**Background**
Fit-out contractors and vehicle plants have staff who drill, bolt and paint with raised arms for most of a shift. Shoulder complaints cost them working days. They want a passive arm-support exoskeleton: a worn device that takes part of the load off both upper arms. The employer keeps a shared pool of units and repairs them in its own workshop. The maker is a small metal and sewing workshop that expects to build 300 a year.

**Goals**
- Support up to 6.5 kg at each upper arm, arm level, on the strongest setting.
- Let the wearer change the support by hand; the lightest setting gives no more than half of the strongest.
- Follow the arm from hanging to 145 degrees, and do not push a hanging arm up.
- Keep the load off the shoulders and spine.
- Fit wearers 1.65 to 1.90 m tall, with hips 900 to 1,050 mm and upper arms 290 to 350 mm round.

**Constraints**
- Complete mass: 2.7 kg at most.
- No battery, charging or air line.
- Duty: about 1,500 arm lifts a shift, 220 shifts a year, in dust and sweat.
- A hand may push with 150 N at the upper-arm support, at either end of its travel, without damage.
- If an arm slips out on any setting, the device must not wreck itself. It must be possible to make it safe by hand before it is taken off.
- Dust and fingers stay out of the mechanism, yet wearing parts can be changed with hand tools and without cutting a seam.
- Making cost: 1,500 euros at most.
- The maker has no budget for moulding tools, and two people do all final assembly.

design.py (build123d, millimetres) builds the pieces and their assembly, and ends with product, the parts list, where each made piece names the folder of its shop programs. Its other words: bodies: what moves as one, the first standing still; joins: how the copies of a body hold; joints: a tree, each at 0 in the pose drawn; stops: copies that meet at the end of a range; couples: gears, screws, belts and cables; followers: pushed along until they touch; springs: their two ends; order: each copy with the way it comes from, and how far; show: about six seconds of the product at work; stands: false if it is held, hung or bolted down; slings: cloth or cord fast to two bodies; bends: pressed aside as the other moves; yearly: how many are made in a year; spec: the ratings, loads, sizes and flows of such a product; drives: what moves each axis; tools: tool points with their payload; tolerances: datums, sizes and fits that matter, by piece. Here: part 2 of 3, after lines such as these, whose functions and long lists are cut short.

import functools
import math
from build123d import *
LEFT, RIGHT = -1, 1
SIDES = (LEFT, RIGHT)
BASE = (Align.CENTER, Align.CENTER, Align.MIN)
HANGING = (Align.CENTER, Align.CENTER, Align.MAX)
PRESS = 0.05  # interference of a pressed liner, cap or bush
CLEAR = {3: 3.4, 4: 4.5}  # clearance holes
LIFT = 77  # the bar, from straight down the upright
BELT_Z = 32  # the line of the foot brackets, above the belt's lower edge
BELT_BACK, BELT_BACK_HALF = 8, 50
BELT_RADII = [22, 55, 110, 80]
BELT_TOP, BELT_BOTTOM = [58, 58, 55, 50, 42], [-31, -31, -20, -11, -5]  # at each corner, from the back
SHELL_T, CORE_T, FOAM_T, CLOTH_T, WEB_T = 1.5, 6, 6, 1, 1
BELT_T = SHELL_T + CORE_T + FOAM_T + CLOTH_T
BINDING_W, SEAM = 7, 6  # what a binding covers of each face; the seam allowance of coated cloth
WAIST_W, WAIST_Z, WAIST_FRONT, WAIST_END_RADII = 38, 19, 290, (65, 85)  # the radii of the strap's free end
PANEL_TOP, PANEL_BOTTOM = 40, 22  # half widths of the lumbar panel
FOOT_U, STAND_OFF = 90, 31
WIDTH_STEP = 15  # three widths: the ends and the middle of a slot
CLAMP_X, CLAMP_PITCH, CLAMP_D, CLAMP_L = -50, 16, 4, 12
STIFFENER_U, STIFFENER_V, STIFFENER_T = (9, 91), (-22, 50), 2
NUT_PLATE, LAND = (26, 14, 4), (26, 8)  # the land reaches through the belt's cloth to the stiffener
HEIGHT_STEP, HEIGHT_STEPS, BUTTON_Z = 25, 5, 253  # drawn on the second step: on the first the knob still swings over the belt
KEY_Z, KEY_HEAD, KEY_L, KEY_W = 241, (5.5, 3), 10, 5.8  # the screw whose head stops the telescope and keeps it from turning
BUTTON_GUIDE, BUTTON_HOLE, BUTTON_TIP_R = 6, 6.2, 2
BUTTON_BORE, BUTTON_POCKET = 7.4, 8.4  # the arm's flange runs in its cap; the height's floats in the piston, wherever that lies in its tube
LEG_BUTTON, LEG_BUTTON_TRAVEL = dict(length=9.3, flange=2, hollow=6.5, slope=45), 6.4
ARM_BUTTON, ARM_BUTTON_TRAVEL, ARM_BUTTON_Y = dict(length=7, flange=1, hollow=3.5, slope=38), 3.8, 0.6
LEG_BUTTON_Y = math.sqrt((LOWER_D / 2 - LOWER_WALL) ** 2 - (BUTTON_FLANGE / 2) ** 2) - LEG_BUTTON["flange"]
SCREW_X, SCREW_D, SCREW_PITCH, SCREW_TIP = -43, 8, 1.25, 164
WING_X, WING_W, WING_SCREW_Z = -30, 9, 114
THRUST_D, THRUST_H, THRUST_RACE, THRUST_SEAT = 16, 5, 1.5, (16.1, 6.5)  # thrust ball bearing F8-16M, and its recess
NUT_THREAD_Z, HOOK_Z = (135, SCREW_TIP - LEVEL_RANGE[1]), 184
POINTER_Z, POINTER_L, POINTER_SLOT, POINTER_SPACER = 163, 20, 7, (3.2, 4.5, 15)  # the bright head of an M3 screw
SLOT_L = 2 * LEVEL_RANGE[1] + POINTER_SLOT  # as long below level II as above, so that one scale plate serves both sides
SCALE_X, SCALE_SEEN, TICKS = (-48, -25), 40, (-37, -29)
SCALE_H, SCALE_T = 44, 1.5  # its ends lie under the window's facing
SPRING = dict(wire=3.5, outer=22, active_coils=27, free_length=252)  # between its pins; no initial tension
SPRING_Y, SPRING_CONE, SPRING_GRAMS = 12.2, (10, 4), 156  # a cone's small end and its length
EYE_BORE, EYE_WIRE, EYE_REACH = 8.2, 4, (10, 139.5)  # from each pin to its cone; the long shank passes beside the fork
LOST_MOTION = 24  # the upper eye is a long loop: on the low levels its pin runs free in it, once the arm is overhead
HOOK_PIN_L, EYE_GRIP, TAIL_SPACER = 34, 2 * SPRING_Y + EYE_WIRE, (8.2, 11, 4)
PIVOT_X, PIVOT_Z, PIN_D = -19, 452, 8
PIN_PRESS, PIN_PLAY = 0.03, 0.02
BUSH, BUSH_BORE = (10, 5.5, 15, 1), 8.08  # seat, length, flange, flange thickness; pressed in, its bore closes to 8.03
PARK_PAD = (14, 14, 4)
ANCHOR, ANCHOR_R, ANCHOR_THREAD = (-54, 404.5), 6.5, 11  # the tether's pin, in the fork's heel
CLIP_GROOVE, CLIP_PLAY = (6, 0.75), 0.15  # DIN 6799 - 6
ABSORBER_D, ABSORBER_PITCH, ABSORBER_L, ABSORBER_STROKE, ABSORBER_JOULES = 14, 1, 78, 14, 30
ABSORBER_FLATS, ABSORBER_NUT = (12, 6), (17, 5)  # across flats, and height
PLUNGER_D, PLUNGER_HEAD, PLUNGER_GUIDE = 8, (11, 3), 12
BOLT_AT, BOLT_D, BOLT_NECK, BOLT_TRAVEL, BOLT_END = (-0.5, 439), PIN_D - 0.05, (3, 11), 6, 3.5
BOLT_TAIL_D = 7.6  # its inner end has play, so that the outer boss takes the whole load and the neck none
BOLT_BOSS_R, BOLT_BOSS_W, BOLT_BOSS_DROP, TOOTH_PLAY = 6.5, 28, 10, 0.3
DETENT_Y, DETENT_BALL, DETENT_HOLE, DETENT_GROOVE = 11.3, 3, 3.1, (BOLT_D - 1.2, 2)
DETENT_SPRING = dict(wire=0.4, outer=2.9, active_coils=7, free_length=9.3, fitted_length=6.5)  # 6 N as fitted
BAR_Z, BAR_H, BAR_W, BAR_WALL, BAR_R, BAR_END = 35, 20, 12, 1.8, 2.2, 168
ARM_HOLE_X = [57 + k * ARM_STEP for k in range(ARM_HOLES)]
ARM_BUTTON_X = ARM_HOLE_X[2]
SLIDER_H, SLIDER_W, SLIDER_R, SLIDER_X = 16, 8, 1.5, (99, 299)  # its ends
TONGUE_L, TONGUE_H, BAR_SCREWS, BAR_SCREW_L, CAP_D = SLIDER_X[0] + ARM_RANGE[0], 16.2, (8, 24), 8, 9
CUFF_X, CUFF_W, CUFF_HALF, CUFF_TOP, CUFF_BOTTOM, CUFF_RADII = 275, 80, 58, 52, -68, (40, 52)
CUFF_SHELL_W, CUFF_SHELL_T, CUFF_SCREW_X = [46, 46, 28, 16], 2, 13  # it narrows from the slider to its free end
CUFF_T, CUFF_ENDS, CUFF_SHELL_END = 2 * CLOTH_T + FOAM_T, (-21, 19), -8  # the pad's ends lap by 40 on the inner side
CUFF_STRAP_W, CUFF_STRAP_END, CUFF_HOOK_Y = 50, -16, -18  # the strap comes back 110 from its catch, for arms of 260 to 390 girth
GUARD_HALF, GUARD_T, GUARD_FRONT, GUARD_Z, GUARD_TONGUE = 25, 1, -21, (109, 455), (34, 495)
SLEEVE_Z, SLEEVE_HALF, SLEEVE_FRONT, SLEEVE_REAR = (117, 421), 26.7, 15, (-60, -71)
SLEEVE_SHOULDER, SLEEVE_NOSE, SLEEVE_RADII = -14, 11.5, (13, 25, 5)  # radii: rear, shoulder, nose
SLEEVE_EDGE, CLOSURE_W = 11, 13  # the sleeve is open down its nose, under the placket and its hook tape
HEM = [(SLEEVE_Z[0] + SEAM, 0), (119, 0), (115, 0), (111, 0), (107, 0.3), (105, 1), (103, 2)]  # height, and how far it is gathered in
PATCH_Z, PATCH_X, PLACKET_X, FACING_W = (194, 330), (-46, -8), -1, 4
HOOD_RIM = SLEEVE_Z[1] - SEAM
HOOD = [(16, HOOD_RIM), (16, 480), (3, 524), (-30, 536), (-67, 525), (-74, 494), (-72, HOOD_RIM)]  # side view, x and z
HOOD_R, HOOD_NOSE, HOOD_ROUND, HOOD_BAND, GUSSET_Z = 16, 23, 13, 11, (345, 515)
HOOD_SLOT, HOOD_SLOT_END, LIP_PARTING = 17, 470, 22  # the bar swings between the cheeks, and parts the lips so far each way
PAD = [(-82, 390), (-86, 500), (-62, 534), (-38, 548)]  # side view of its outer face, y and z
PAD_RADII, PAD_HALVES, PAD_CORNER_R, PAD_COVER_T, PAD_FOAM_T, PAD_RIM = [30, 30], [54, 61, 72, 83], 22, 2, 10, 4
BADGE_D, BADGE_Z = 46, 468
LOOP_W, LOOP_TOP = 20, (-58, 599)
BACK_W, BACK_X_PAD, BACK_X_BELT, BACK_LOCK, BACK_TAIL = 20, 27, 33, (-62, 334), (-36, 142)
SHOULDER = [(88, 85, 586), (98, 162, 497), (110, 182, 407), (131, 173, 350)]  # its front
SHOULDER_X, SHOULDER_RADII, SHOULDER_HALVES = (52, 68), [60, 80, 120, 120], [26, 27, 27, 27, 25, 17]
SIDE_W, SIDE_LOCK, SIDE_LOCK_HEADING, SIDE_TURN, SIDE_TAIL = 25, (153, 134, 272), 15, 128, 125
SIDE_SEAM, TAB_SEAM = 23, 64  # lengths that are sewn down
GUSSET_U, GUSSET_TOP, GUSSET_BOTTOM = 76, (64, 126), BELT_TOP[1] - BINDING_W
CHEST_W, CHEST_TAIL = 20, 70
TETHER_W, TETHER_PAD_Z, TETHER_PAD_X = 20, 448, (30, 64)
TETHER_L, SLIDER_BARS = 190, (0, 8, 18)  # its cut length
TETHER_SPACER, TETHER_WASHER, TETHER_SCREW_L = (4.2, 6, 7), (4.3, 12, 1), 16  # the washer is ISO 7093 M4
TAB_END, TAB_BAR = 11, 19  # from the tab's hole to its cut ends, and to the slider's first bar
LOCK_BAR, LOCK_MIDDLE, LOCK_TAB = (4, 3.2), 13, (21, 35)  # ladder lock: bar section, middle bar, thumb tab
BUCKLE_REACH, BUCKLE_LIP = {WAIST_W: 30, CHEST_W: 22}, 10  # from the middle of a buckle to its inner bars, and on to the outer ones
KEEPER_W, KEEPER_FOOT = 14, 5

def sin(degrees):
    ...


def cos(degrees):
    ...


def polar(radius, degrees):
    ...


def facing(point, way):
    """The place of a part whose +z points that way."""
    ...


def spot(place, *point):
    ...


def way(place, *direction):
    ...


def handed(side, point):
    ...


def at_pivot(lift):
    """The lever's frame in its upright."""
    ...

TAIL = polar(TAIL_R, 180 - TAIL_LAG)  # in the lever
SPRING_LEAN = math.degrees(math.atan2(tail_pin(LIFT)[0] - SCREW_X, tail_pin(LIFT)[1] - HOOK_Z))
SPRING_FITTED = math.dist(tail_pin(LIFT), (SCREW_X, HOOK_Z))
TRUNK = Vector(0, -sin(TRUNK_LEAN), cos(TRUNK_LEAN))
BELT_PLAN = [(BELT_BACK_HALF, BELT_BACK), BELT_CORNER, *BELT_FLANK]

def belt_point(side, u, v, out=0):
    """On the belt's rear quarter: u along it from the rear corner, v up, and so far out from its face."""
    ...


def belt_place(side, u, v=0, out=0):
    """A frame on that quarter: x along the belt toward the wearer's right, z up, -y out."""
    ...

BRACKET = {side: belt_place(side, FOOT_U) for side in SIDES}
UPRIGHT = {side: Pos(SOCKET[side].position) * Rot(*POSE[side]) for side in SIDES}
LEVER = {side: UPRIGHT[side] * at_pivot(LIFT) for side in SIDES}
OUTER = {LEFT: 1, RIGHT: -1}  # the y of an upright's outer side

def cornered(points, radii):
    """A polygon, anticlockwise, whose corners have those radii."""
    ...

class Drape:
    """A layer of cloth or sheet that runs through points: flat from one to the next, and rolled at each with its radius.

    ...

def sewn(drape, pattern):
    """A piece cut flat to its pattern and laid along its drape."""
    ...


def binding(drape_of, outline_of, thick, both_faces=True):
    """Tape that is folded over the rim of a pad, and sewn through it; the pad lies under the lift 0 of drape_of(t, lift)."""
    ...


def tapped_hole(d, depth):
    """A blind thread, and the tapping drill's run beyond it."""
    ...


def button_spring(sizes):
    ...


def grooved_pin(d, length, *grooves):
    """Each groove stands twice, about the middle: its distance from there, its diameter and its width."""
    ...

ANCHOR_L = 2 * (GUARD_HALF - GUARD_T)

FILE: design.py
def make_anchor_pin():
    """Takes the tether's pull straight into the fork, and props both flanks of the guard."""
    plain, thread = grooved_pin(PIN_D - PIN_PLAY, ANCHOR_L), tapped_hole(4, ANCHOR_THREAD)
    with BuildPart() as pin:
        add(plain)
        with Locations((0, 0, ANCHOR_L / 2)):
            add(thread, mode=Mode.SUBTRACT)
    return pin.part


BOLT_Z = (-BOLT_BOSS_W / 2 - BOLT_END, BOLT_BOSS_W / 2 + BOLT_TRAVEL + BOLT_END)
BOLT_CLIPS = (-BOLT_BOSS_W / 2, BOLT_BOSS_W / 2 + BOLT_TRAVEL)


def bolt_grooves():
    """Middle, diameter and width of the neck, of the detent's two grooves, and of those for the clips that end the travel."""
    clips = [(at + s * CLIP_GROOVE[1] / 2, *CLIP_GROOVE) for s, at in zip(SIDES, BOLT_CLIPS)]
    return [(0, *BOLT_NECK), *[(DETENT_Y + shift, *DETENT_GROOVE) for shift in (0, BOLT_TRAVEL)], *clips]


def make_park_bolt():
    """Drawn free, with its neck beside the lever. Pushed in, it stands in the parked lever's notch, and the bar cannot rise."""
    with BuildPart() as bolt:
        with Locations((0, 0, BOLT_Z[0])):
            Cylinder(BOLT_TAIL_D / 2, -BOLT_Z[0], align=BASE)
        Cylinder(BOLT_D / 2, BOLT_Z[1], align=BASE)
        chamfer([bolt.edges().sort_by(Axis.Z)[k] for k in (0, -1)], 0.6)
        for at, root, width in bolt_grooves():
            with BuildSketch(Plane.XY.offset(at)):
                Circle(BOLT_D)
                Circle(root / 2, mode=Mode.SUBTRACT)
            extrude(amount=width / 2, both=True, mode=Mode.SUBTRACT)
    return bolt.part


def make_detent_spring():
    return button_spring(DETENT_SPRING)


def make_park_pad():
    """Polyurethane rubber; the parked arm tube lies on it."""
    with BuildPart() as pad:
        with BuildSketch():
            RectangleRounded(*PARK_PAD[:2], 2)
        extrude(amount=PARK_PAD[2])
    return pad.part


# Arm bar; these pieces lie along x about the bar's centre line, with the button toward +y


def make_arm_tube():
    """It is pushed over the lever's tongue; two screws in its neutral plane keep it there. The right one lies turned over."""
    with BuildPart() as tube:
        with BuildSketch(Plane.YZ):
            RectangleRounded(BAR_W, BAR_H, BAR_R)
            RectangleRounded(BAR_W - 2 * BAR_WALL, BAR_H - 2 * BAR_WALL, BAR_R - BAR_WALL, mode=Mode.SUBTRACT)
        extrude(amount=BAR_END)
        with Locations([facing((x, BAR_W / 2, 0), (0, 1, 0)) for x in ARM_HOLE_X]):
            Hole(BUTTON_HOLE / 2, BAR_W / 2)
        with Locations([facing((x, BAR_W / 2, 0), (0, 1, 0)) for x in BAR_SCREWS]):
            Hole(CLEAR[3] / 2, BAR_W / 2)
    return tube.part


CAP_BORE_L = ARM_BUTTON_TRAVEL + ARM_BUTTON["flange"]
CAP_L = SLIDER_W / 2 + ARM_BUTTON_Y + ARM_BUTTON["flange"]


def make_cuff_slider():
    with BuildPart() as slider:
        with BuildSketch(Plane.YZ.offset(SLIDER_X[0])):
            RectangleRounded(SLIDER_W, SLIDER_H, SLIDER_R)
        extrude(amount=SLIDER_X[1] - SLIDER_X[0])
        with Locations(Plane.XZ.offset(SLIDER_W / 2)):
            with Locations((ARM_BUTTON_X, 0)):
                CounterBoreHole(BUTTON_GUIDE / 2, CAP_D / 2, CAP_L)
            with Locations([(CUFF_X + s * CUFF_SCREW_X, 0) for s in SIDES]):
                Hole(4 / 2)
    return slider.part


def make_button_cap():
    """A cup that shuts the button in and guides its flange; the arm tube's wall lies behind it on all four settings."""
    with BuildPart() as cap:
        Cylinder((CAP_D + PIN_PRESS) / 2, CAP_L, align=BASE)
        chamfer(cap.edges().sort_by(Axis.Z)[-1], 0.3)
        with Locations((0, 0, CAP_L)):
            Hole(BUTTON_BORE / 2, CAP_BORE_L)
    return cap.part


# Bought parts

BUTTON_HEADS = {3: (5.7, 1.65, 2), 4: (7.6, 2.2, 2.5)}  # ISO 7380: head, height, key


def make_button_screw(d, length):
    head, height, key = BUTTON_HEADS[d]
    with BuildPart() as screw:
        with BuildSketch(Plane.XZ):
            with BuildLine():
                Polyline((0.2 * head, height), (0, height), (0, -length), (0.38 * d, -length), (d / 2, 0.12 * d - length), (d / 2, 0), (head / 2, 0), (head / 2, 0.15 * height))
                RadiusArc((head / 2, 0.15 * height), (0.2 * head, height), -0.6 * head)
            make_face()
        revolve(axis=Axis.Z)
        with BuildSketch(Plane.XY.offset(height)):
            RegularPolygon(key / 2, 6, major_radius=False)
        extrude(amount=-0.6 * height, mode=Mode.SUBTRACT)
    return screw.part


def make_key_screw():
    """ISO 4762 M3"""
    with BuildPart() as screw:
        Cylinder(KEY_HEAD[0] / 2, KEY_HEAD[1], align=BASE)
        Cylinder(3 / 2, KEY_L, align=HANGING)
        chamfer([screw.edges().sort_by(Axis.Z)[k] for k in (0, -1)], 0.3)
        with BuildSketch(Plane.XY.offset(KEY_HEAD[1])):
            RegularPolygon(2.5 / 2, 6, major_radius=False)
        extrude(amount=-1.6, mode=Mode.SUBTRACT)
    return screw.part


def make_spring_pin(d, length):
    """ISO 8752, as it sits in a drilled hole of its nominal size; free, it is a tenth larger."""
    with BuildPart() as pin:
        Cylinder(d / 2, length)
        chamfer(pin.edges().filter_by(GeomType.CIRCLE), d / 10)
        Hole(0.3 * d)
        Box(d, d / 20, length, align=(Align.MIN, Align.CENTER, Align.CENTER), mode=Mode.SUBTRACT)
    return pin.part


def make_detent_ball():
    with BuildPart() as ball:
        Sphere(DETENT_BALL / 2)
    return ball.part


def make_clip():
    """DIN 6799 - 6"""
    outside, mouth = 12, 5.3
    with BuildPart() as clip:
        with BuildSketch():
            Circle(outside / 2)
            Circle(CLIP_GROOVE[0] / 2, mode=Mode.SUBTRACT)
            Rectangle(outside, mouth, align=(Align.MIN, Align.CENTER), mode=Mode.SUBTRACT)
        extrude(amount=0.7)
    return clip.part


def make_washer(bore, outside, thickness):
    with BuildPart() as washer:
        with BuildSketch():
            Circle(outside / 2)
            Circle(bore / 2, mode=Mode.SUBTRACT)
        extrude(amount=thickness)
    return washer.part


def make_pivot_bush():
    with BuildPart() as bush:
        Cylinder(BUSH[2] / 2, BUSH[3], align=BASE)
        Cylinder((BUSH[0] + PRESS) / 2, BUSH[1] - BUSH[3], align=HANGING)
        Hole(BUSH_BORE / 2)
    return bush.part


def make_thrust_bearing():
    """The shaft's washer with the balls in their cage"""
    return make_washer(SCREW_D, THRUST_D - 0.2, THRUST_H - THRUST_RACE)


def make_thrust_race():
    return make_washer(SCREW_D + 0.2, THRUST_D, THRUST_RACE)


def make_main_spring():
    """From the middle of its lower pin to that of its upper one; the coil is drawn as a tube, and the eyes' wire eight-sided"""
    outside, inside, (tip, cone) = SPRING["outer"] / 2, SPRING["outer"] / 2 - SPRING["wire"], SPRING_CONE
    low, high, ring, play = EYE_REACH[0], SPRING_FITTED - EYE_REACH[1], (EYE_BORE + EYE_WIRE) / 2, (EYE_BORE - PIN_D - PIN_PRESS) / 2
    eye, loop = play, SPRING_FITTED - play - LOST_MOTION / 2
    with BuildPart() as spring:
        with BuildSketch(Plane.XZ):
            for d, mode in ((EYE_BORE + 2 * EYE_WIRE, Mode.ADD), (EYE_BORE, Mode.SUBTRACT)):
                with Locations((0, eye)):
                    Circle(d / 2, mode=mode)
                with Locations((0, loop)):
                    SlotCenterToCenter(LOST_MOTION, d, rotation=90, mode=mode)
        extrude(amount=EYE_WIRE / 2, both=True)
        chamfer(spring.edges().filter_by(Axis.Y, reverse=True), 0.29 * EYE_WIRE)
        with BuildSketch(Plane.XZ):
            Polygon((0, low), (tip / 2, low), (outside, low + cone), (outside, high - cone), (tip / 2, high), (0, high), align=None)
            Polygon((0, low + cone), (inside, low + cone), (inside, high - cone), (0, high - cone), align=None, mode=Mode.SUBTRACT)
        revolve(axis=Axis.Z)
        for start, end in ((eye + ring, low), (high, loop - LOST_MOTION / 2 - ring)):
            with Locations((0, 0, start)):
                Cylinder(EYE_WIRE / 2 - 0.05, end - start, align=BASE)
    return spring.part


def make_shock_absorber():
    """Threaded all along, with flats at its foot; its oil, piston and return spring are left out"""
    with BuildPart() as absorber:
        Cylinder(ABSORBER_D / 2, ABSORBER_L, align=HANGING)
        chamfer(absorber.edges().filter_by(GeomType.CIRCLE), ABSORBER_PITCH / 2)
        Hole((PLUNGER_D + 0.05) / 2, ABSORBER_STROKE + PLUNGER_GUIDE + 1)
        with Locations([(0, s * (ABSORBER_FLATS[0] / 2 + 1), -ABSORBER_L) for s in SIDES]):
            Box(ABSORBER_D, 2, ABSORBER_FLATS[1], align=BASE, mode=Mode.SUBTRACT)
    return absorber.part


def make_absorber_plunger():
    """Right out, in the absorber's frame. Its hardened head is greased, since the lever's tail slides on it."""
    with BuildPart() as plunger:
        with Locations((0, 0, ABSORBER_STROKE)):
            Cylinder(PLUNGER_HEAD[0] / 2, PLUNGER_HEAD[1], align=BASE)
            Cylinder(PLUNGER_D / 2, ABSORBER_STROKE + PLUNGER_GUIDE, align=HANGING)
        chamfer(plunger.edges().sort_by(Axis.Z)[-1], 0.3)
    return plunger.part


def make_absorber_nut():
    """It is locked with the absorber set so that the lift ends on the plunger's end stop."""
    with BuildPart() as nut:
        with BuildSketch():
            RegularPolygon(ABSORBER_NUT[0] / 2, 6, major_radius=False)
            Circle(ABSORBER_D / 2, mode=Mode.SUBTRACT)
        extrude(amount=ABSORBER_NUT[1])
    return nut.part


def strap_bar(width, x):
    """One bar of a buckle, across y."""
    with BuildPart(mode=Mode.PRIVATE) as bar:
        with BuildSketch(Plane.XZ), Locations((x, 0)):
            SlotOverall(*LOCK_BAR)
        extrude(amount=width / 2 + 1, both=True)
    return bar.part


def make_ladder_lock(width):
    """x runs from the bar that is sewn on toward the thumb tab."""
    half = width / 2 + 0.5
    with BuildPart() as lock:
        with BuildSketch(Plane.XZ), Locations((LOCK_TAB[0] / 2 + 1, 0.4)):
            SlotOverall(LOCK_TAB[0] + 10, 6)
        extrude(amount=half + 3, both=True)
        fillet(lock.edges().filter_by(Axis.Y, reverse=True), 1)
        Box(100, 2 * half, 20, mode=Mode.SUBTRACT)
        add([strap_bar(width, x) for x in (0, LOCK_MIDDLE)])
        with BuildSketch(Plane.XY.offset(-LOCK_BAR[1] / 2)):
            add(cornered([(LOCK_TAB[0], -half - 1), (LOCK_TAB[1], -half - 1), (LOCK_TAB[1], half + 1), (LOCK_TAB[0], half + 1)], [0, 10, 10, 0]))
        extrude(amount=LOCK_BAR[1])
    return lock.part


def make_buckle_socket(width):
    """The hollow half of a side-release buckle, on -x; each half grips its strap between two bars."""
    reach, half = BUCKLE_REACH[width], width / 2 + 0.5
    end = reach + BUCKLE_LIP + 4
    with BuildPart() as socket:
        with BuildSketch():
            add(cornered([(-end, -half - 3), (reach / 2, -half - 4), (reach / 2, half + 4), (-end, half + 3)], [2, 1, 1, 2]))
            with Locations((7 - reach, 0)):
                Rectangle(end, 2 * half, align=(Align.MAX, Align.CENTER), mode=Mode.SUBTRACT)
        extrude(amount=4, both=True)
        add([strap_bar(width, -x) for x in (reach, reach + BUCKLE_LIP)])
        with Locations((reach / 2, 0)):
            Box(2 * reach + 1, 2 * half + 3, 5, mode=Mode.SUBTRACT)
        with Locations([(-reach / 4, s * (half + 6)) for s in SIDES]):
            Hole(reach / 4)
    return socket.part


def make_buckle_prong(width):
    reach, half = BUCKLE_REACH[width], width / 2 + 0.5
    end = reach + BUCKLE_LIP + 4
    with BuildPart() as prong:
        with BuildSketch():
            add(cornered([(reach / 2, -half - 4), (end, -half - 3), (end, half + 3), (reach / 2, half + 4)], [1, 2, 2, 1]))
            with Locations((reach - 6, 0)):
                Rectangle(end, 2 * half, align=(Align.MIN, Align.CENTER), mode=Mode.SUBTRACT)
        extrude(amount=4, both=True)
        add([strap_bar(width, x) for x in (reach, reach + BUCKLE_LIP)])
        with BuildSketch(), Locations((0.5, 0)), GridLocations(0, half - 0.6, 1, 3):
            Rectangle(reach + 1, 4)
        extrude(amount=2.4, both=True)
    return prong.part


def make_strap_loop(width):
    """A plain oblong ring, with its two bars across y."""
    with BuildPart() as ring:
        with BuildSketch():
            RectangleRounded(14, width + 7, 3)
            Rectangle(14 - 2 * LOCK_BAR[1], width + 1, mode=Mode.SUBTRACT)
        extrude(amount=LOCK_BAR[1] / 2, both=True)
        fillet(ring.edges().filter_by(Axis.Z, reverse=True), 1.2)
    return ring.part


def make_tether_slider():
    """Three bars: the tab is sewn round the first, and the other two grip the tether."""
    with BuildPart() as slider:
        with BuildSketch(Plane.XZ), Locations((SLIDER_BARS[-1] / 2, 0)):
            SlotOverall(SLIDER_BARS[-1] + LOCK_BAR[0] + 1, LOCK_BAR[1] + 1)
        extrude(amount=TETHER_W / 2 + 3, both=True)
        Box(100, TETHER_W + 1, 20, mode=Mode.SUBTRACT)
        add([strap_bar(TETHER_W, x) for x in SLIDER_BARS])
    return slider.part


# Guard, sleeve and hood. A cut_...() gives a piece's drape and its flat pattern.
# Sleeve and hood are sewn into one cover, which lies open from its hem to the end of the hood's slot. It is wrapped round the
# finished upright and shut by the placket's hook tape; it comes off for washing and service once the tether's screw is out.

UP, SPACER_HOLE = Vector(0, 0, 1), TETHER_SPACER[1] + 0.2
WINDOW = (SCALE_X[1] - SCALE_X[0] + 0.6, SCALE_H + 0.6, 3.3)
SLEEVE_MID = sum(SLEEVE_Z) / 2
SLEEVE_TAPER = Vector(SLEEVE_REAR[1] - SLEEVE_REAR[0], 0, SLEEVE_Z[1] - SLEEVE_Z[0]) / (SLEEVE_Z[1] - SLEEVE_Z[0])


def sleeve_plan(z, grow=0.0):
    """The corners of the sleeve's +y half at that height, from the nose to the rear."""
    rear = sum(SLEEVE_REAR) / 2 + SLEEVE_TAPER.X * (z - SLEEVE_MID)
    return [(SLEEVE_FRONT + grow, SLEEVE_NOSE + 0.6 * grow), (SLEEVE_SHOULDER + 0.25 * grow, SLEEVE_HALF + grow), (rear - grow, SLEEVE_HALF + grow)]


def sleeve_rear(z):
    return sleeve_plan(z)[-1][0]


def flank_point(x):
    """On the sleeve's slanted face, between its shoulder and its nose."""
    return Vector(x, SLEEVE_HALF + (x - SLEEVE_SHOULDER) * (SLEEVE_NOSE - SLEEVE_HALF) / (SLEEVE_FRONT - SLEEVE_SHOULDER), 0)


def cut_sleeve(side):
    """One panel from flank to flank, with the scale's window on its outer side and the hole for the tether's spacer on its inner one."""
    half = [tuple(flank_point(SLEEVE_EDGE))[:2], *sleeve_plan(SLEEVE_MID)[1:]]
    plan, radii = half + [(x, -y) for x, y in half[::-1]], SLEEVE_RADII[:2]
    drape = Drape([(x, y, SLEEVE_MID) for x, y in plan], [UP, UP, SLEEVE_TAPER, UP, UP], [*radii[::-1], *radii], CLOTH_T, -CLOTH_T)
    with BuildSketch() as pattern:
        add(drape.band(SLEEVE_Z[1] - SLEEVE_MID))
        with Locations(drape.upright(2 - OUTER[side], (sum(SCALE_X) / 2, 0, POINTER_Z))):
            RectangleRounded(*WINDOW, mode=Mode.SUBTRACT)
        with Locations(drape.laid(2 + OUTER[side], (ANCHOR[0], 0, ANCHOR[1]))):
            Circle(SPACER_HOLE / 2, mode=Mode.SUBTRACT)
    return drape, pattern.sketch


def make_sleeve(side):
    return sewn(*cut_sleeve(side))


def cut_window_facing():
    """The frame that is stitched round the scale's window."""
    drape = Drape([(x, SLEEVE_HALF, 0) for x in (sum(SCALE_X) / 2, SCALE_X[0])], UP, [], CLOTH_T, 0)
    with BuildSketch() as pattern:
        RectangleRounded(WINDOW[0] + 2 * FACING_W, WINDOW[1] + 2 * FACING_W, WINDOW[2])
        RectangleRounded(WINDOW[0], SCALE_SEEN, WINDOW[2], mode=Mode.SUBTRACT)
    return drape, pattern.sketch


def make_window_facing():
    return sewn(*cut_window_facing())


def cut_label_patch():
    drape = Drape([flank_point(PATCH_X[1] + 2), (SLEEVE_SHOULDER, SLEEVE_HALF, 0), (PATCH_X[0], SLEEVE_HALF, 0)], UP, SLEEVE_RADII[1], CLOTH_T, 0)
    return drape, drape.band((PATCH_Z[1] - PATCH_Z[0]) / 2, corners=(2, 2))


def make_label_patch():
    return sewn(*cut_label_patch())


PLACKET_Z, CLOSURE_Z = (HEM[-1][0] + 1, HOOD_RIM - 0.5), (SLEEVE_Z[0] + 1, HOOD_RIM - 1)
FLANK = (flank_point(1) - flank_point(0)).normalized()


def cut_placket():
    """The flap that is sewn down the sleeve's outer flank; it wraps the nose, and lies on the two tapes of the inner flank."""
    outer = [flank_point(x) for x in (PLACKET_X, SLEEVE_FRONT)]
    inner = [Vector(p.X, -p.Y - 2 * CLOTH_T / FLANK.X) for p in outer]
    drape = Drape([*inner, *outer[::-1]], UP, SLEEVE_RADII[2], CLOTH_T, 0)
    return drape, drape.band((PLACKET_Z[1] - PLACKET_Z[0]) / 2)


def make_placket():
    return sewn(*cut_placket())


def make_closure_tape():
    """Hook tape and loop tape have the same sizes; it lies as on the +y flank"""
    edge = flank_point(SLEEVE_EDGE)
    drape = Drape([edge, edge - FLANK * CLOSURE_W], UP, [], CLOTH_T, 0)
    return sewn(drape, drape.band((CLOSURE_Z[1] - CLOSURE_Z[0]) / 2))


def hem_body(wall, rows=HEM):
    with BuildPart(mode=Mode.PRIVATE) as body:
        for z, gather in rows:
            grow = CLOTH_T - wall - gather
            half = sleeve_plan(z, grow)
            with BuildSketch(Plane.XY.offset(z)):
                add(cornered(half + [(x, -y) for x, y in half[::-1]], [r + grow for r in (*SLEEVE_RADII[::-1], *SLEEVE_RADII)]))
        loft()
    return body.part


def make_sleeve_hem():
    """The sleeve's lower end, lapped over it and gathered by elastic; both its ends meet the placket."""
    with BuildPart() as hem:
        add(hem_body(0))
        add(hem_body(CLOTH_T), mode=Mode.SUBTRACT)
        split(bisect_by=Plane.YZ.offset(PLACKET_X - 0.2), keep=Keep.BOTTOM)
    return hem.part

def hood_body(wall, below):
    """The hood's +y side, full at the rear and drawn in toward the nose; it runs on so far below its rim."""
    front, rear, top, rim = HOOD[0][0], min(x for x, _ in HOOD), max(z for _, z in HOOD), HOOD_RIM
    depth = SLEEVE_HALF + CLOTH_T - wall - HOOD_SLOT / 2
    with BuildPart(mode=Mode.PRIVATE) as body:
        for turn in (0, 14, 28, 42, 56, 70, 84):
            nose, back = wall + (HOOD_NOSE - wall) * (1 - cos(turn)), wall + (HOOD_ROUND - wall) * (1 - cos(turn)) ** 1.5
            points = [(rear + back + (x - rear) * (1 - (nose + back) / (front - rear)), z - back * (z - rim) / (top - rim) - below * (z == rim)) for x, z in HOOD]
            with BuildSketch(Plane.XZ.offset(-HOOD_SLOT / 2 - depth * sin(turn) / sin(84))):
                add(cornered(points, [0, *[HOOD_R - back / 2 - wall / 2] * 5, 0]))
        loft()
    return body.part


def make_hood_cheek(outer):
    """Stretch cloth, lapped over the sleeve and sewn to it all along its rim."""
    with BuildPart() as cheek:
        add(hood_body(0, 2))
        add(hood_body(CLOTH_T, 3), mode=Mode.SUBTRACT)
        split(bisect_by=Plane.XY.offset(HOOD_RIM))
        if outer < 0:
            mirror(about=Plane.XZ, mode=Mode.REPLACE)
    return cheek.part


def between(a, b, axis, value):
    """The point from a to b that has that x (axis 0) or z (axis 1)."""
    return tuple(u + (v - u) * (value - a[axis]) / (b[axis] - a[axis]) for u, v in zip(a, b))


def hood_rear(z):
    return between(*HOOD[-2:], 1, z)[0]


GUSSET_HALF = HOOD_SLOT / 2 + SEAM


def cut_hood_gusset():
    """Round at both ends. It is sewn to the sleeve and to both cheeks, up to the slot; its tongue lies loose on the lips."""
    over = CLOTH_T + 0.05
    line = [(sleeve_rear(z), z) for z in (GUSSET_Z[0], HOOD_RIM - 15)] + [(hood_rear(z), z) for z in (HOOD_RIM - 2, HOOD_SLOT_END - 9)]
    line += [(x - over, z) for x, z in ((hood_rear(HOOD_SLOT_END - 2), HOOD_SLOT_END - 2), HOOD[5], between(*HOOD[4:6], 1, GUSSET_Z[1]))]
    drape = Drape([(x, 0, z) for x, z in line], (0, 1, 0), HOOD_R, CLOTH_T, 0)
    return drape, drape.band(GUSSET_HALF, corners=(GUSSET_HALF - 0.5,) * 2)


def make_hood_gusset():
    return sewn(*cut_hood_gusset())


def make_hood_band():
    """Tape that is stitched over the seam of hood and sleeve: from one lip round both cheeks and over the gusset to the other."""
    with BuildPart() as band:
        for z in (HOOD_RIM, HOOD_RIM + HOOD_BAND):
            with BuildSketch(Plane.XY.offset(z)), Locations((hood_rear(z) - 2 * CLOTH_T, 0)):
                Rectangle(CLOTH_T, GUSSET_HALF, align=Align.MIN)
                with Locations((0, GUSSET_HALF)):
                    Polygon((0, 0), (1.6 * CLOTH_T, 0), (2.2 * CLOTH_T, 4), (1.6 * CLOTH_T, 4), align=None)
        loft()
        with BuildPart():
            add(hood_body(-CLOTH_T, 1))
            add(hood_body(0, 2), mode=Mode.SUBTRACT)
            with Locations((0, GUSSET_HALF, HOOD_RIM)):
                Box(200, SLEEVE_HALF, HOOD_BAND, align=(Align.CENTER, Align.MIN, Align.MIN), mode=Mode.INTERSECT)
        mirror(about=Plane.XZ)
    return band.part


def make_hood_lip(outer):
    """Elastic tape that is sewn along one cheek's edge. Two of them shut the slot; the bar parts them where it is, and nothing is fast to it."""
    drape = Drape([(x, 0, z) for x, z in ((hood_rear(HOOD_SLOT_END), HOOD_SLOT_END), *HOOD[5::-1])], (0, 1, 0), HOOD_R, CLOTH_T, 0)
    tape, half, flank = sewn(drape, drape.band(GUSSET_HALF, 0.1)), BAR_H / 2, BAR_W / 2 + 0.1
    with BuildPart() as lip:
        add(tape)
        with BuildSketch(Plane(at_pivot(LIFT) * Pos(0, 0, BAR_Z) * Plane.YZ.location)):
            Polygon((0, -half - LIP_PARTING), (flank, -half), (flank, half), (0, half + LIP_PARTING), align=None)
        extrude(amount=BAR_END, mode=Mode.SUBTRACT)
        if outer < 0:
            mirror(about=Plane.XZ, mode=Mode.REPLACE)
    return lip.part


def guard_rear(z):
    return sleeve_rear(z) + CLOTH_T + 0.05


def cut_spring_guard():
    """A channel round the springs; its two tongues keep the hood off the lever's tail"""
    rear = guard_rear(SLEEVE_MID)
    points = [(x, y, SLEEVE_MID) for x, y in ((GUARD_FRONT, GUARD_HALF), (rear, GUARD_HALF), (rear, -GUARD_HALF), (GUARD_FRONT, -GUARD_HALF))]
    drape = Drape(points, [UP, SLEEVE_TAPER, UP], SLEEVE_RADII[0] - CLOTH_T, GUARD_T, -GUARD_T)
    with BuildSketch() as pattern:
        add(drape.band(GUARD_Z[1] - SLEEVE_MID, GUARD_Z[0] - SLEEVE_MID))
        for k in (0, 2):
            with Locations(drape.upright(k, (GUARD_FRONT - GUARD_TONGUE[0] / 2, 0, GUARD_Z[1]))):
                SlotOverall(2 * (GUARD_TONGUE[1] - GUARD_Z[1]), GUARD_TONGUE[0], rotation=90)
            with Locations(drape.laid(k, (ANCHOR[0], 0, ANCHOR[1]))):
                Circle(SPACER_HOLE / 2, mode=Mode.SUBTRACT)
            with Locations(drape.laid(k, (WING_X, 0, WING_SCREW_Z))):
                Circle(CLEAR[3] / 2, mode=Mode.SUBTRACT)
            with Locations(drape.upright(k, (SCREW_X, 0, POINTER_Z))):
                SlotOverall(SLOT_L, POINTER_SLOT, rotation=90, mode=Mode.SUBTRACT)
    return drape, pattern.sketch


def make_spring_guard():
    return sewn(*cut_spring_guard())


# Cuff: its axis is x, and the bar lies on its +y side

ALONG_ARM = Vector(-1, 0, 0)
CUFF_PAD_HALF = CUFF_W / 2 - CLOTH_T


def cuff_drape(t, lift):
    """The pad's upper end tucks inside its lower one, and slides further in on a thinner arm."""
    tucked = -CUFF_HALF + CUFF_T + 2 * CLOTH_T + 0.6
    corners = [(tucked, CUFF_ENDS[0]), (tucked, CUFF_TOP), (CUFF_HALF, CUFF_TOP), (CUFF_HALF, CUFF_BOTTOM), (-CUFF_HALF, CUFF_BOTTOM), (-CUFF_HALF, CUFF_ENDS[1])]
    return Drape([(0, y, z) for y, z in corners], ALONG_ARM, [CUFF_RADII[0]] * 2 + [CUFF_RADII[1]] * 2, t, lift)


def cuff_layer(t, lift, half, pierced):
    drape = cuff_drape(t, lift)
    with BuildSketch() as pattern:
        add(drape.band(half))
        if pierced:  # room for the screw heads
            with Locations([drape.laid(2, (s * CUFF_SCREW_X, CUFF_HALF, 0)) for s in SIDES]):
                Circle(4.5, mode=Mode.SUBTRACT)
    return drape, pattern.sketch


def cut_cuff_cover():
    return cuff_layer(CLOTH_T, -CLOTH_T, CUFF_PAD_HALF, True)


def make_cuff_cover():
    return sewn(*cut_cuff_cover())


def cut_cuff_foam():
    return cuff_layer(FOAM_T, -CLOTH_T - FOAM_T, CUFF_PAD_HALF - 0.5, True)


def make_cuff_foam():
    return sewn(*cut_cuff_foam())


def cut_cuff_lining():
    return cuff_layer(CLOTH_T, -CUFF_T, CUFF_PAD_HALF, False)


def make_cuff_lining():
    return sewn(*cut_cuff_lining())


def make_cuff_binding():
    return binding(cuff_drape, lambda drape: drape.band(CUFF_PAD_HALF), CUFF_T)


def cut_cuff_shell():
    """The cradle under the arm"""
    corners = [(CUFF_HALF, CUFF_TOP - CUFF_RADII[0]), (CUFF_HALF, CUFF_BOTTOM), (-CUFF_HALF, CUFF_BOTTOM), (-CUFF_HALF, CUFF_SHELL_END)]
    drape = Drape([(0, y, z) for y, z in corners], ALONG_ARM, CUFF_RADII[1], CUFF_SHELL_T, 0)
    with BuildSketch() as pattern:
        add(drape.band([w / 2 for w in CUFF_SHELL_W], corners=(4, 6)))
        with Locations([drape.laid(0, (s * CUFF_SCREW_X, CUFF_HALF, 0)) for s in SIDES]):
            Circle(CLEAR[4] / 2, mode=Mode.SUBTRACT)
    return drape, pattern.sketch


def make_cuff_shell():
    return sewn(*cut_cuff_shell())


TURN_R = 1.5 * WEB_T + 0.05  # webbing round a buckle's bar, at its middle
TURN_Z = (LOCK_BAR[1] + WEB_T) / 2
CATCH_Z = CUFF_TOP + WEB_T + LOCK_BAR[1] / 2


STRAP_TOP, STRAP_INNER = CUFF_TOP + WEB_T / 2, -CUFF_HALF - CUFF_SHELL_T - WEB_T / 2


def cut_cuff_strap():
    """Webbing with a loop face: from the catch over the slider and round the shell, back through the catch and down the inner side."""
    half, top, inner, bottom = WEB_T / 2, STRAP_TOP, STRAP_INNER, CUFF_BOTTOM - CUFF_SHELL_T - WEB_T / 2
    outer, bar = CUFF_HALF + CUFF_SHELL_T + SLIDER_W + half, 7 - LOCK_BAR[1] - half
    shoulder, over, back = SLIDER_H / 2 + 1.5, top + 2 * TURN_Z, WEB_T + CLOTH_T
    corners = [(20, top + 1.6), (bar + 5, over), (bar, over), (bar, top), (39, top), (outer, shoulder), (outer, -shoulder), (43, bottom), (inner, bottom), (inner, top),
               (-bar, top), (-bar, over), (-bar - 5, over), (CUFF_HOOK_Y + 2, top + back), (inner - back, top + back), (inner - back, CUFF_STRAP_END)]
    radii = [3, TURN_R, TURN_R, CUFF_RADII[0] + half, 2, 2, *[CUFF_RADII[1] + CUFF_SHELL_T + half] * 2, CUFF_RADII[0], TURN_R, TURN_R, 3, 3, CUFF_RADII[0] + back]
    drape = Drape([(0, y, z) for y, z in corners], ALONG_ARM, radii, WEB_T)
    return drape, drape.band(CUFF_STRAP_W / 2)


def make_cuff_hook_tape():
    """Sewn under the strap's end, all but a tab to pull."""
    corners = [(STRAP_INNER, CUFF_STRAP_END + 12), (STRAP_INNER, STRAP_TOP), (CUFF_HOOK_Y, STRAP_TOP)]
    drape = Drape([(0, y, z) for y, z in corners], ALONG_ARM, CUFF_RADII[0], CLOTH_T, WEB_T / 2)
    return sewn(drape, drape.band(CUFF_STRAP_W / 2))


def make_cuff_strap():
    return sewn(*cut_cuff_strap())


# Belt


def belt_drape(t, lift):
    points = [handed(LEFT, (x, y, BELT_Z)) for x, y in BELT_PLAN[::-1]] + [(x, y, BELT_Z) for x, y in BELT_PLAN]
    return Drape(points, TRUNK, BELT_RADII[::-1] + BELT_RADII, t, lift)


def belt_edges(heights, shift):
    return [v + shift for v in heights[::-1] + heights]


QUARTER = {LEFT: len(BELT_PLAN) - 2, RIGHT: len(BELT_PLAN)}  # the flats that carry the feet


def belt_outline(drape, inset=0):
    return drape.band(belt_edges(BELT_TOP, -inset), belt_edges(BELT_BOTTOM, inset), corners=(14, 14))


def belt_layer(t, lift, inset, window=None):
    """window: its two ends along the belt, its lower and upper edge, and its corner radius."""
    drape = belt_drape(t, lift)
    with BuildSketch() as pattern:
        add(belt_outline(drape, inset))
        for side in SIDES if window else ():
            (u0, u1), (v0, v1), radius = window
            corners = [drape.laid(QUARTER[side], belt_point(side, u, v)) for u, v in ((u0, v0), (u1, v0), (u1, v1), (u0, v1))]
            add(cornered([(p.X, p.Y) for p in corners[::side]], [radius] * 4), mode=Mode.SUBTRACT)
    return drape, pattern.sketch


def cut_belt_shell():
    reach, half = LAND[0] / 2 + WIDTH_STEP + 0.5, LAND[1] / 2 + 0.5
    return belt_layer(SHELL_T, -SHELL_T, 0, ((FOOT_U + CLAMP_X - reach, FOOT_U + CLAMP_X + reach), (-half, half), 2.5))


def make_belt_shell():
    return sewn(*cut_belt_shell())


def cut_belt_core():
    """Its two pockets take the stiffeners"""
    return belt_layer(CORE_T, -SHELL_T - CORE_T, 0.5, ((STIFFENER_U[0] - 0.3, STIFFENER_U[1] + 0.3), (STIFFENER_V[0] - 0.3, STIFFENER_V[1] + 0.3), 8.3))


def make_belt_core():
    return sewn(*cut_belt_core())


def cut_belt_foam():
    return belt_layer(FOAM_T, -SHELL_T - CORE_T - FOAM_T, 0.5)


def make_belt_foam():
    return sewn(*cut_belt_foam())


def cut_belt_lining():
    return belt_layer(CLOTH_T, -BELT_T, 0)


def make_belt_lining():
    return sewn(*cut_belt_lining())


def make_belt_binding():
    return binding(belt_drape, belt_outline, BELT_T)


def cut_lumbar_panel():
    """The second layer over the belt's back, with slanted seams."""
    drape = Drape([belt_point(side, 0, 0) for side in SIDES], TRUNK, [], CLOTH_T, 0)
    top, bottom = BELT_TOP[0] - BINDING_W, BELT_BOTTOM[0] + BINDING_W
    with BuildSketch() as pattern, Locations((BELT_BACK_HALF, 0)):
        Polygon((-PANEL_BOTTOM, bottom), (PANEL_BOTTOM, bottom), (PANEL_TOP, top), (-PANEL_TOP, top), align=None)
    return drape, pattern.sketch


def make_lumbar_panel():
    return sewn(*cut_lumbar_panel())


def sewn_loop(place, back):
    """The points of webbing that goes over a buckle's bar, round it and back under itself."""
    return [spot(place, x, 0, z) for x, z in ((-back, TURN_Z), (LOCK_BAR[0] / 2 + WEB_T / 2, TURN_Z), (LOCK_BAR[0] / 2 + WEB_T / 2, -TURN_Z), (-3, -TURN_Z), (2 - back, TURN_Z - WEB_T - 0.4))]


LOOP_RADII = [TURN_R, TURN_R, 3]
UNDER_LOCK = -TURN_Z - WEB_T - 0.7


def threaded(place):
    """The points of webbing that comes in under a ladder lock, round its middle bar and out under the tab."""
    before, after = LOCK_MIDDLE - LOCK_BAR[0] / 2 - WEB_T / 2, LOCK_MIDDLE + LOCK_BAR[0] / 2 + 1
    return [spot(place, x, 0, z) for x, z in ((LOCK_TAB[1] + 8, UNDER_LOCK), (before, UNDER_LOCK), (before, TURN_Z), (after, TURN_Z), (LOCK_TAB[0] - 1, -TURN_Z), (LOCK_TAB[1] + 8, -TURN_Z))]


THREAD_RADII = [TURN_R] * 4
WAIST_LAYERS = 2 * WEB_T + 0.1
WAIST_BUCKLE = Plane(Vector(0, WAIST_FRONT, BELT_Z) + TRUNK * WAIST_Z, (1, 0, 0), TRUNK.cross(Vector(1, 0, 0))).location


def cut_waist_strap(side):
    """Sewn along the belt's flank and threaded through the buckle; 200 of free end lie back on it, for hips to 1200 round."""
    plan = [Vector(side * x, y, BELT_Z) + TRUNK * WAIST_Z for x, y in BELT_PLAN[1:]]
    grip = threaded(WAIST_BUCKLE * Rot(0, 0, 90 - 90 * side) * Pos(BUCKLE_REACH[WAIST_W] - LOCK_MIDDLE, 0, 0))
    normals = Drape(plan, TRUNK * side, BELT_RADII[2:], WEB_T, 0).normals

    def along_flank(out):
        corners = [plan[k + 1] + (normals[k] + normals[k + 1]) * (out / (1 + normals[k].dot(normals[k + 1]))) for k in (0, 1)]
        return [plan[0] + (plan[1] - plan[0]) * 0.55 + normals[0] * out, *corners]

    under, over = along_flank(WEB_T / 2), along_flank(WAIST_LAYERS - WEB_T / 2)
    drape = Drape([*under, *grip, *over[::-1]], TRUNK * side, [*[r + WEB_T / 2 for r in BELT_RADII[2:]], 20, *THREAD_RADII, 20, *WAIST_END_RADII], WEB_T)
    return drape, drape.band(WAIST_W / 2)


def make_waist_strap(side):
    return sewn(*cut_waist_strap(side))


def keeper_place(side):
    """Under the waist strap, where the belt turns toward the front."""
    a, b = (Vector(side * x, y, BELT_Z) + TRUNK * WAIST_Z for x, y in BELT_PLAN[2:4])
    normal = (b - a).cross(TRUNK * side).normalized()
    return Plane((a + b) / 2, b - a, normal).location


def cut_belt_keeper():
    """A bridge over the waist strap and its free end."""
    span, high = WAIST_W / 2 + 0.5, WAIST_LAYERS + 0.1
    half = [(span, high), (span + high, 0), (span + high + KEEPER_FOOT, 0)]
    drape = Drape([(0, -y, z) for y, z in half[::-1]] + [(0, y, z) for y, z in half], (-1, 0, 0), [2, 1, 1, 2], WEB_T, 0)
    return drape, drape.band(KEEPER_W / 2)


def make_belt_keeper():
    return sewn(*cut_belt_keeper())


# Back pad and harness

ACROSS_BACK = Vector(-1, 0, 0)


def pad_drape(t, lift, longer=0):
    points = [Vector(0, y, z) for y, z in PAD]
    points[0] += (points[0] - points[1]).normalized() * longer
    return Drape(points, ACROSS_BACK, PAD_RADII, t, lift)


def pad_point(k, x, share, out=0):
    """On flat k of the pad's outer face, so far along it and so far out."""
    a, b = (Vector(x, y, z) for y, z in PAD[k : k + 2])
    return a + (b - a) * share + (b - a).cross(ACROSS_BACK).normalized() * out


PAD_OUT, PAD_TOP_OUT = (pad_point(k, 0, 0, 1) - pad_point(k, 0, 0) for k in (0, 2))


def pad_share(z):
    return (z - PAD[0][1]) / (PAD[1][1] - PAD[0][1])


def pad_outline(drape):
    return drape.band(PAD_HALVES, corners=(PAD_CORNER_R, BINDING_W + 1))


def cut_pad_cover():
    drape = pad_drape(PAD_COVER_T, -PAD_COVER_T)
    return drape, pad_outline(drape)


def make_pad_cover():
    return sewn(*cut_pad_cover())


def make_pad_binding():
    """Its inner flap, between the cover and the foam, is left out"""
    return binding(pad_drape, pad_outline, PAD_COVER_T, both_faces=False)


PAD_INSIDE = -PAD_COVER_T - WEB_T  # straps are sewn in between the cover and the foam


def cut_pad_foam():
    drape = pad_drape(PAD_FOAM_T, PAD_INSIDE - PAD_FOAM_T, PAD_RIM)
    return drape, drape.band([PAD_HALVES[0] + 2, *PAD_HALVES[1:3], PAD_HALVES[2]], corners=(PAD_CORNER_R + 2, 5))


def make_pad_foam():
    return sewn(*cut_pad_foam())


def cut_pad_badge():
    drape = Drape([pad_point(0, 0, pad_share(BADGE_Z)), pad_point(0, 0, 1)], ACROSS_BACK, [], SHELL_T, 0)
    with BuildSketch() as pattern:
        Circle(BADGE_D / 2)
    return drape, pattern.sketch


def make_pad_badge():
    return sewn(*cut_pad_badge())


SEWN_IN = -PAD_COVER_T - WEB_T / 2


def cut_hanging_loop():
    y, z = LOOP_TOP
    root = pad_point(2, 0, 1.15, SEWN_IN)
    points = [pad_point(2, 0, 0.55, SEWN_IN), root, (0, y - 5, z - 2), (0, y + 9, z + 4), root + Vector(0, 2.5, 1)]
    drape = Drape(points, ACROSS_BACK, [2, 5, 5], WEB_T)
    return drape, drape.band(LOOP_W / 2)


def make_hanging_loop():
    return sewn(*cut_hanging_loop())


BELT_IN = TRUNK.cross(Vector(1, 0, 0))
BACK_BELT_POINT = Vector(0, BELT_BACK, BELT_Z) + TRUNK * BELT_TOP[0] + BELT_IN * (BELT_T + WEB_T / 2)


def back_x(z):
    return BACK_X_BELT + (BACK_X_PAD - BACK_X_BELT) * (z - BACK_BELT_POINT.Z) / (PAD[0][1] - BACK_BELT_POINT.Z)


def back_lock(side):
    y, z = BACK_LOCK
    down = Vector(0, 0.24, -1)
    return Plane((side * back_x(z), y, z), down, down.cross(Vector(1, 0, 0))).location


def cut_upper_back_strap():
    """As it lies on the centre line; each copy is set to its side."""
    lock = Pos(-back_x(BACK_LOCK[1]), 0, 0) * back_lock(RIGHT)
    drape = Drape([pad_point(0, 0, 0.3, SEWN_IN), pad_point(0, 0, -0.08, SEWN_IN), *sewn_loop(lock, 20)], (1, 0, 0), [8, 8, *LOOP_RADII], WEB_T)
    return drape, drape.band(BACK_W / 2)


def make_upper_back_strap():
    return sewn(*cut_upper_back_strap())


def cut_lower_back_strap(side):
    """Sewn inside the belt, threaded through its ladder lock, and hanging free."""
    foot, (y, z) = BACK_BELT_POINT + Vector(side * BACK_X_BELT, 0, 0), BACK_TAIL
    inside = [foot + TRUNK * v + BELT_IN * over for v, over in ((-35, 0), (-BINDING_W - 6, 0), (-BINDING_W - 1, CLOTH_T), (8, CLOTH_T))]
    drape = Drape([*inside, *threaded(back_lock(side)), (side * back_x(z), y, z)], (1, 0, 0), [5, 5, 30, 30, *THREAD_RADII, 30], WEB_T)
    return drape, drape.band(BACK_W / 2)


def make_lower_back_strap(side):
    return sewn(*cut_lower_back_strap(side))


def shoulder_drape(side, t, lift, share):
    """It starts under the pad's cover, so far along the pad's top flat."""
    over = pad_point(2, SHOULDER_X[1], 2.05, -PAD_COVER_T)
    start = over + (pad_point(2, SHOULDER_X[0], 0.5, -PAD_COVER_T) - over) * ((2.05 - share) / 1.55)
    return Drape([handed(side, tuple(p)) for p in (start, over, *SHOULDER)], ACROSS_BACK, SHOULDER_RADII, t, lift)


def cut_shoulder_strap(side):
    drape = shoulder_drape(side, WEB_T, -WEB_T, 0.5)
    return drape, drape.band(SHOULDER_HALVES, corners=(0, 10))


def make_shoulder_strap(side):
    return sewn(*cut_shoulder_strap(side))


def cut_shoulder_foam(side):
    drape = shoulder_drape(side, 8, -WEB_T - 8, 1.2)
    return drape, drape.band([v - 0.5 for v in SHOULDER_HALVES], corners=(0, 10))


def make_shoulder_foam(side):
    return sewn(*cut_shoulder_foam(side))


def chest_point(k, x, share, out):
    """On the flat that runs down from the shoulder strap's point k."""
    a, b = (Vector(x, y, z) for _, y, z in SHOULDER[k : k + 2])
    return a + (b - a) * share + (b - a).cross(ACROSS_BACK).normalized() * out


CHEST_BUCKLE = Plane(chest_point(1, 0, 0.58, WEB_T / 2 - UNDER_LOCK), (1, 0, 0), chest_point(1, 0, 0, 1) - chest_point(1, 0, 0, 0)).location


def cut_chest_strap():
    """Sewn on the shoulder strap and threaded through the buckle, on +x."""
    grip = threaded(Pos(BUCKLE_REACH[CHEST_W] - LOCK_MIDDLE, 0, 0))
    drape = Drape([(SHOULDER[2][0] + 14, 0, UNDER_LOCK), *grip[1:-1], grip[-2] + Vector(CHEST_TAIL, 0, 0)], (0, -1, 0), THREAD_RADII, WEB_T)
    return drape, drape.band(CHEST_W / 2)


def make_chest_strap():
    return sewn(*cut_chest_strap())


def belt_corner(side):
    """The middle of the belt's rounded corner beside a foot, and the way it faces."""
    corner, flank = (handed(side, (x, y, BELT_Z)) for x, y in BELT_PLAN[1:3])
    normals = belt_point(side, 0, 0, 1) - belt_point(side, 0, 0), (flank - corner).cross(TRUNK * side).normalized()
    middle = (normals[0] + normals[1]).normalized()
    return corner - middle * BELT_RADII[1] * (1 / middle.dot(normals[0]) - 1), middle


def side_strap_point(side, v, layer=0):
    """Over the belt's corner, on the gusset or so many layers of webbing further out."""
    point, normal = belt_corner(side)
    return point + normal * (2 * CLOTH_T + (layer + 0.5) * WEB_T) + TRUNK * v


def side_lock(side):
    at, out = handed(side, SIDE_LOCK), handed(side, (*polar(1, SIDE_LOCK_HEADING), 0))
    down = (side_strap_point(side, SIDE_TURN, 1) - at).normalized()
    return Plane(at, down, out - down * out.dot(down)).location * Pos(0, 0, -UNDER_LOCK)


def unfolded(run, normal, other):
    """The way that straight webbing runs in the other flat."""
    return run.rotate(Axis((0, 0, 0), normal.cross(other)), normal.get_angle(other))


def cut_shoulder_tab(side):
    """From the end of the shoulder strap round the ribs to its ladder lock."""
    lock, face = side_lock(side), chest_point(2, 0, 0, WEB_T / 2)
    normal, down, start = chest_point(2, 0, 0, 1) - chest_point(2, 0, 0, 0), way(lock, 1, 0, 0), spot(lock, 0, 0, TURN_Z)
    corner = start + down * ((face - start).dot(normal) / down.dot(normal))
    run = unfolded(down, way(lock, 0, 0, 1), normal)
    drape = Drape([corner - run * TAB_SEAM, corner, *sewn_loop(lock, 18)[1:]], [normal.cross(run), *[way(lock, 0, 1, 0)] * 4], [6, *LOOP_RADII], WEB_T)
    return drape, drape.band(SIDE_W / 2)


def make_shoulder_tab(side):
    return sewn(*cut_shoulder_tab(side))


def cut_strap_gusset(side):
    """The triangle on the belt's rim that takes the side strap."""
    (middle, normal), start = belt_corner(side), belt_point(side, GUSSET_U, 0)
    run = belt_point(side, GUSSET_U + 1, 0) - start
    corner = start + run * ((middle - start).dot(normal) / run.dot(normal))
    points = [start, corner, middle + (middle - corner).normalized() * SIDE_W / 2]
    drape = Drape(points, TRUNK * side, BELT_RADII[1], CLOTH_T, CLOTH_T)
    near, far = ([drape.laid(k, points[2 * k] + TRUNK * v) for v in (GUSSET_BOTTOM, GUSSET_TOP[k])] for k in (0, 1))
    return drape, Face(Wire.make_polygon([near[0], *far, near[1]][::side]))


def make_strap_gusset(side):
    return sewn(*cut_strap_gusset(side))


def cut_side_strap(side):
    """Sewn aslant over the gusset, it runs up through the ladder lock."""
    lock, turn, normal = side_lock(side), side_strap_point(side, SIDE_TURN, 1), belt_corner(side)[1]
    run = unfolded(way(lock, -1, 0, 0), way(lock, 0, 0, 1), normal)
    points = [turn - run * SIDE_SEAM, turn, *threaded(lock)[1:-1], spot(lock, LOCK_MIDDLE + SIDE_TAIL, 0, -TURN_Z)]
    drape = Drape(points, [run.cross(normal), *[way(lock, 0, 1, 0)] * 5], [6, *THREAD_RADII], WEB_T)
    return drape, drape.band(SIDE_W / 2)


def make_side_strap(side):
    return sewn(*cut_side_strap(side))


def cut_strap_tail():
    """The webbing that hangs from the gusset over the belt."""
    drape = Drape([(0, 0, 0), (SIDE_TURN - BELT_BOTTOM[0], 0, 0)], (0, 1, 0), [], WEB_T)
    return drape, drape.band(SIDE_W / 2)


def make_strap_tail():
    return sewn(*cut_strap_tail())


TAB_LOOP = LOCK_BAR[0] + WEB_T + 0.1
TAB_Y = ANCHOR_L / 2 + TETHER_SPACER[2] - 2 * WEB_T


def cut_tether_tab():
    """Doubled round the slider's bar and stitched; it swivels on the spacer, by a hole that is melted through both plies."""
    under, over, end = WEB_T / 2, 3 * WEB_T / 2, TAB_BAR + TAB_LOOP / 2
    line = [(-TAB_END, under), (end, under), (end, under + TAB_LOOP), (TAB_BAR - 3, under + TAB_LOOP), (TETHER_WASHER[1] / 2 + 2, over), (-TAB_END, over)]
    drape = Drape([(x, 0, z) for x, z in line], (0, 1, 0), [2.4, 2.4, 3, 3], WEB_T)
    with BuildSketch() as pattern:
        add(drape.band(TETHER_W / 2))
        with Locations([drape.laid(k, (0, 0, 0)) for k in (0, 4)]):
            Circle(SPACER_HOLE / 2, mode=Mode.SUBTRACT)
    return drape, pattern.sketch


def make_tether_tab():
    return sewn(*cut_tether_tab())


def tether_root(side):
    return pad_point(0, side * TETHER_PAD_X[1], pad_share(TETHER_PAD_Z), SEWN_IN)


def anchor_place(side, out):
    """On the anchor pin's axis, so far to the upright's inner side."""
    return UPRIGHT[side] * facing((ANCHOR[0], -OUTER[side] * out, ANCHOR[1]), (0, -OUTER[side], 0))


def tether_tab_place(side):
    """It points to the pad."""
    eye = anchor_place(side, TAB_Y)
    x, y, _ = spot(eye.inverse(), *tether_root(side))
    return eye * Rot(0, 0, math.degrees(math.atan2(y, x)))


def tether_slider_place(side):
    """It turns on its first bar until the tether runs straight under it; its z faces the wearer."""
    bar = tether_tab_place(side) * Pos(TAB_BAR, 0, (WEB_T + TAB_LOOP) / 2)
    x, _, z = spot(bar.inverse(), *tether_root(side))
    return bar * Rot(0, math.degrees(math.asin(UNDER_LOCK / math.hypot(x, z)) - math.atan2(z, x)), 0)


def cut_tether(side):
    """Elastic from the pad through its slider, which draws it just taut. Both are cut alike: a free end that reaches the pad is tucked behind it."""
    root, slider = tether_root(side), tether_slider_place(side)
    onward, across, rise = (way(slider, *axis) for axis in ((1, 0, 0), (0, 1, 0), (0, 0, 1)))
    sewn_in = unfolded(onward, -rise, PAD_OUT)
    points = [root + sewn_in * (TETHER_PAD_X[1] - TETHER_PAD_X[0]), root, *threaded(slider * Pos(SLIDER_BARS[1] - LOCK_MIDDLE, 0, 0))[1:-1]]
    acrosses, radii = [unfolded(across, -rise, PAD_OUT), *[across] * 5], [3, *THREAD_RADII]

    def with_tail(length):
        return Drape([*points, points[-1] + onward * length], acrosses, radii, WEB_T)

    def spare():
        return TETHER_L - with_tail(TETHER_L).laid(len(radii), points[-1]).X

    if spare() > (root - points[-1]).length:
        face = pad_point(0, 0, 0, PAD_INSIDE - PAD_FOAM_T - WEB_T / 2)
        points.append(points[-1] + onward * ((face - points[-1]).dot(PAD_OUT) / onward.dot(PAD_OUT)))
        acrosses, radii, onward = [*acrosses, acrosses[0]], [*radii, radii[0]], sewn_in
    drape = with_tail(spare())
    return drape, drape.band(TETHER_W / 2)


def make_tether(side):
    return sewn(*cut_tether(side))


def each(places, *moves):
    """The places of a part that every side has once for each move."""
    return [places[side] * move for side in SIDES for move in moves or [Pos()]]


def outer(places, move):
    """The places of a part on the outer side of each upright or bar; move(y) gives it for the side at y = 1 or -1."""
    return [places[side] * move(OUTER[side]) for side in SIDES]


def across(x, y, z, toward=1):
    return facing((x, y, z), (0, toward, 0))


def both(x, y, z):
    return across(x, y, z), across(x, -y, z, -1)


def turned(y):
    """Turns a piece that is made for +y over about x, for the other side."""
    return Rot(90 - 90 * y, 0, 0)


BAR = {side: LEVER[side] * Pos(0, 0, BAR_Z) * turned(OUTER[side]) for side in SIDES}
CLAMP = {side: BRACKET[side] * Pos(side * CLAMP_X, 0, 0) * Rot(90, 0, 0) for side in SIDES}  # z out of the belt
SCREW = {side: UPRIGHT[side] * Pos(SCREW_X, 0, 0) for side in SIDES}
STIFFENER = {side: belt_place(side, sum(STIFFENER_U) / 2, 0, -SHELL_T - STIFFENER_T / 2) * Rot(0, 0, 90 - 90 * side) * Rot(90, 0, 0) for side in SIDES}
PAD_DEPTH = {RIGHT: STIFFENER_T / 2 - CORE_T, LEFT: STIFFENER_T / 2}  # the left ones lie turned over
TELESCOPE = {side: UPRIGHT[side] * Rot(0, 0, 90 + 90 * OUTER[side]) for side in SIDES}  # +y toward the wearer
BOLT = {side: UPRIGHT[side] * across(BOLT_AT[0], 0, BOLT_AT[1], OUTER[side]) for side in SIDES}
DETENT = {side: UPRIGHT[side] * Pos(BOLT_AT[0], OUTER[side] * DETENT_Y, 0) for side in SIDES}
TAIL_CLIPS, HOOK_CLIPS = (both(x, EYE_GRIP / 2 + CLIP_PLAY + 0.02, z) for x, z in (TAIL, (SCREW_X, HOOK_Z)))
BOLT_CLIP_PLACES = [facing((0, 0, at + s * 0.02), (0, 0, s)) for s, at in zip(SIDES, BOLT_CLIPS)]
SPRING_PLACES = [Pos(SCREW_X, s * SPRING_Y, HOOK_Z) * Rot(0, SPRING_LEAN, 0) for s in SIDES]
LEG_BUTTON_PLACE = across(0, LEG_BUTTON_Y, BUTTON_Z)
ARM_BUTTON_PLACE = across(ARM_BUTTON_X, ARM_BUTTON_Y, 0)
LEG_SPRING_PLACE = LEG_BUTTON_PLACE * Pos(0, 0, -LEG_BUTTON_TRAVEL)
ARM_SPRING_PLACE = ARM_BUTTON_PLACE * Pos(0, 0, -ARM_BUTTON_TRAVEL)

if __name__ == "__main__":
    def copies(piece, places):
        return [place * piece for place in places]

    clip, bush, small_screw, closure = make_clip(), make_pivot_bush(), make_button_screw(3, 6), make_closure_tape()
    assembly = Compound(children=[
        make_belt_shell(),  # Belt shell-1
        make_belt_core(),  # Belt core-1
        make_belt_foam(),  # Belt foam-1
        make_belt_lining(),  # Belt lining-1
        make_belt_binding(),  # Belt binding-1
        make_lumbar_panel(),  # Lumbar panel-1
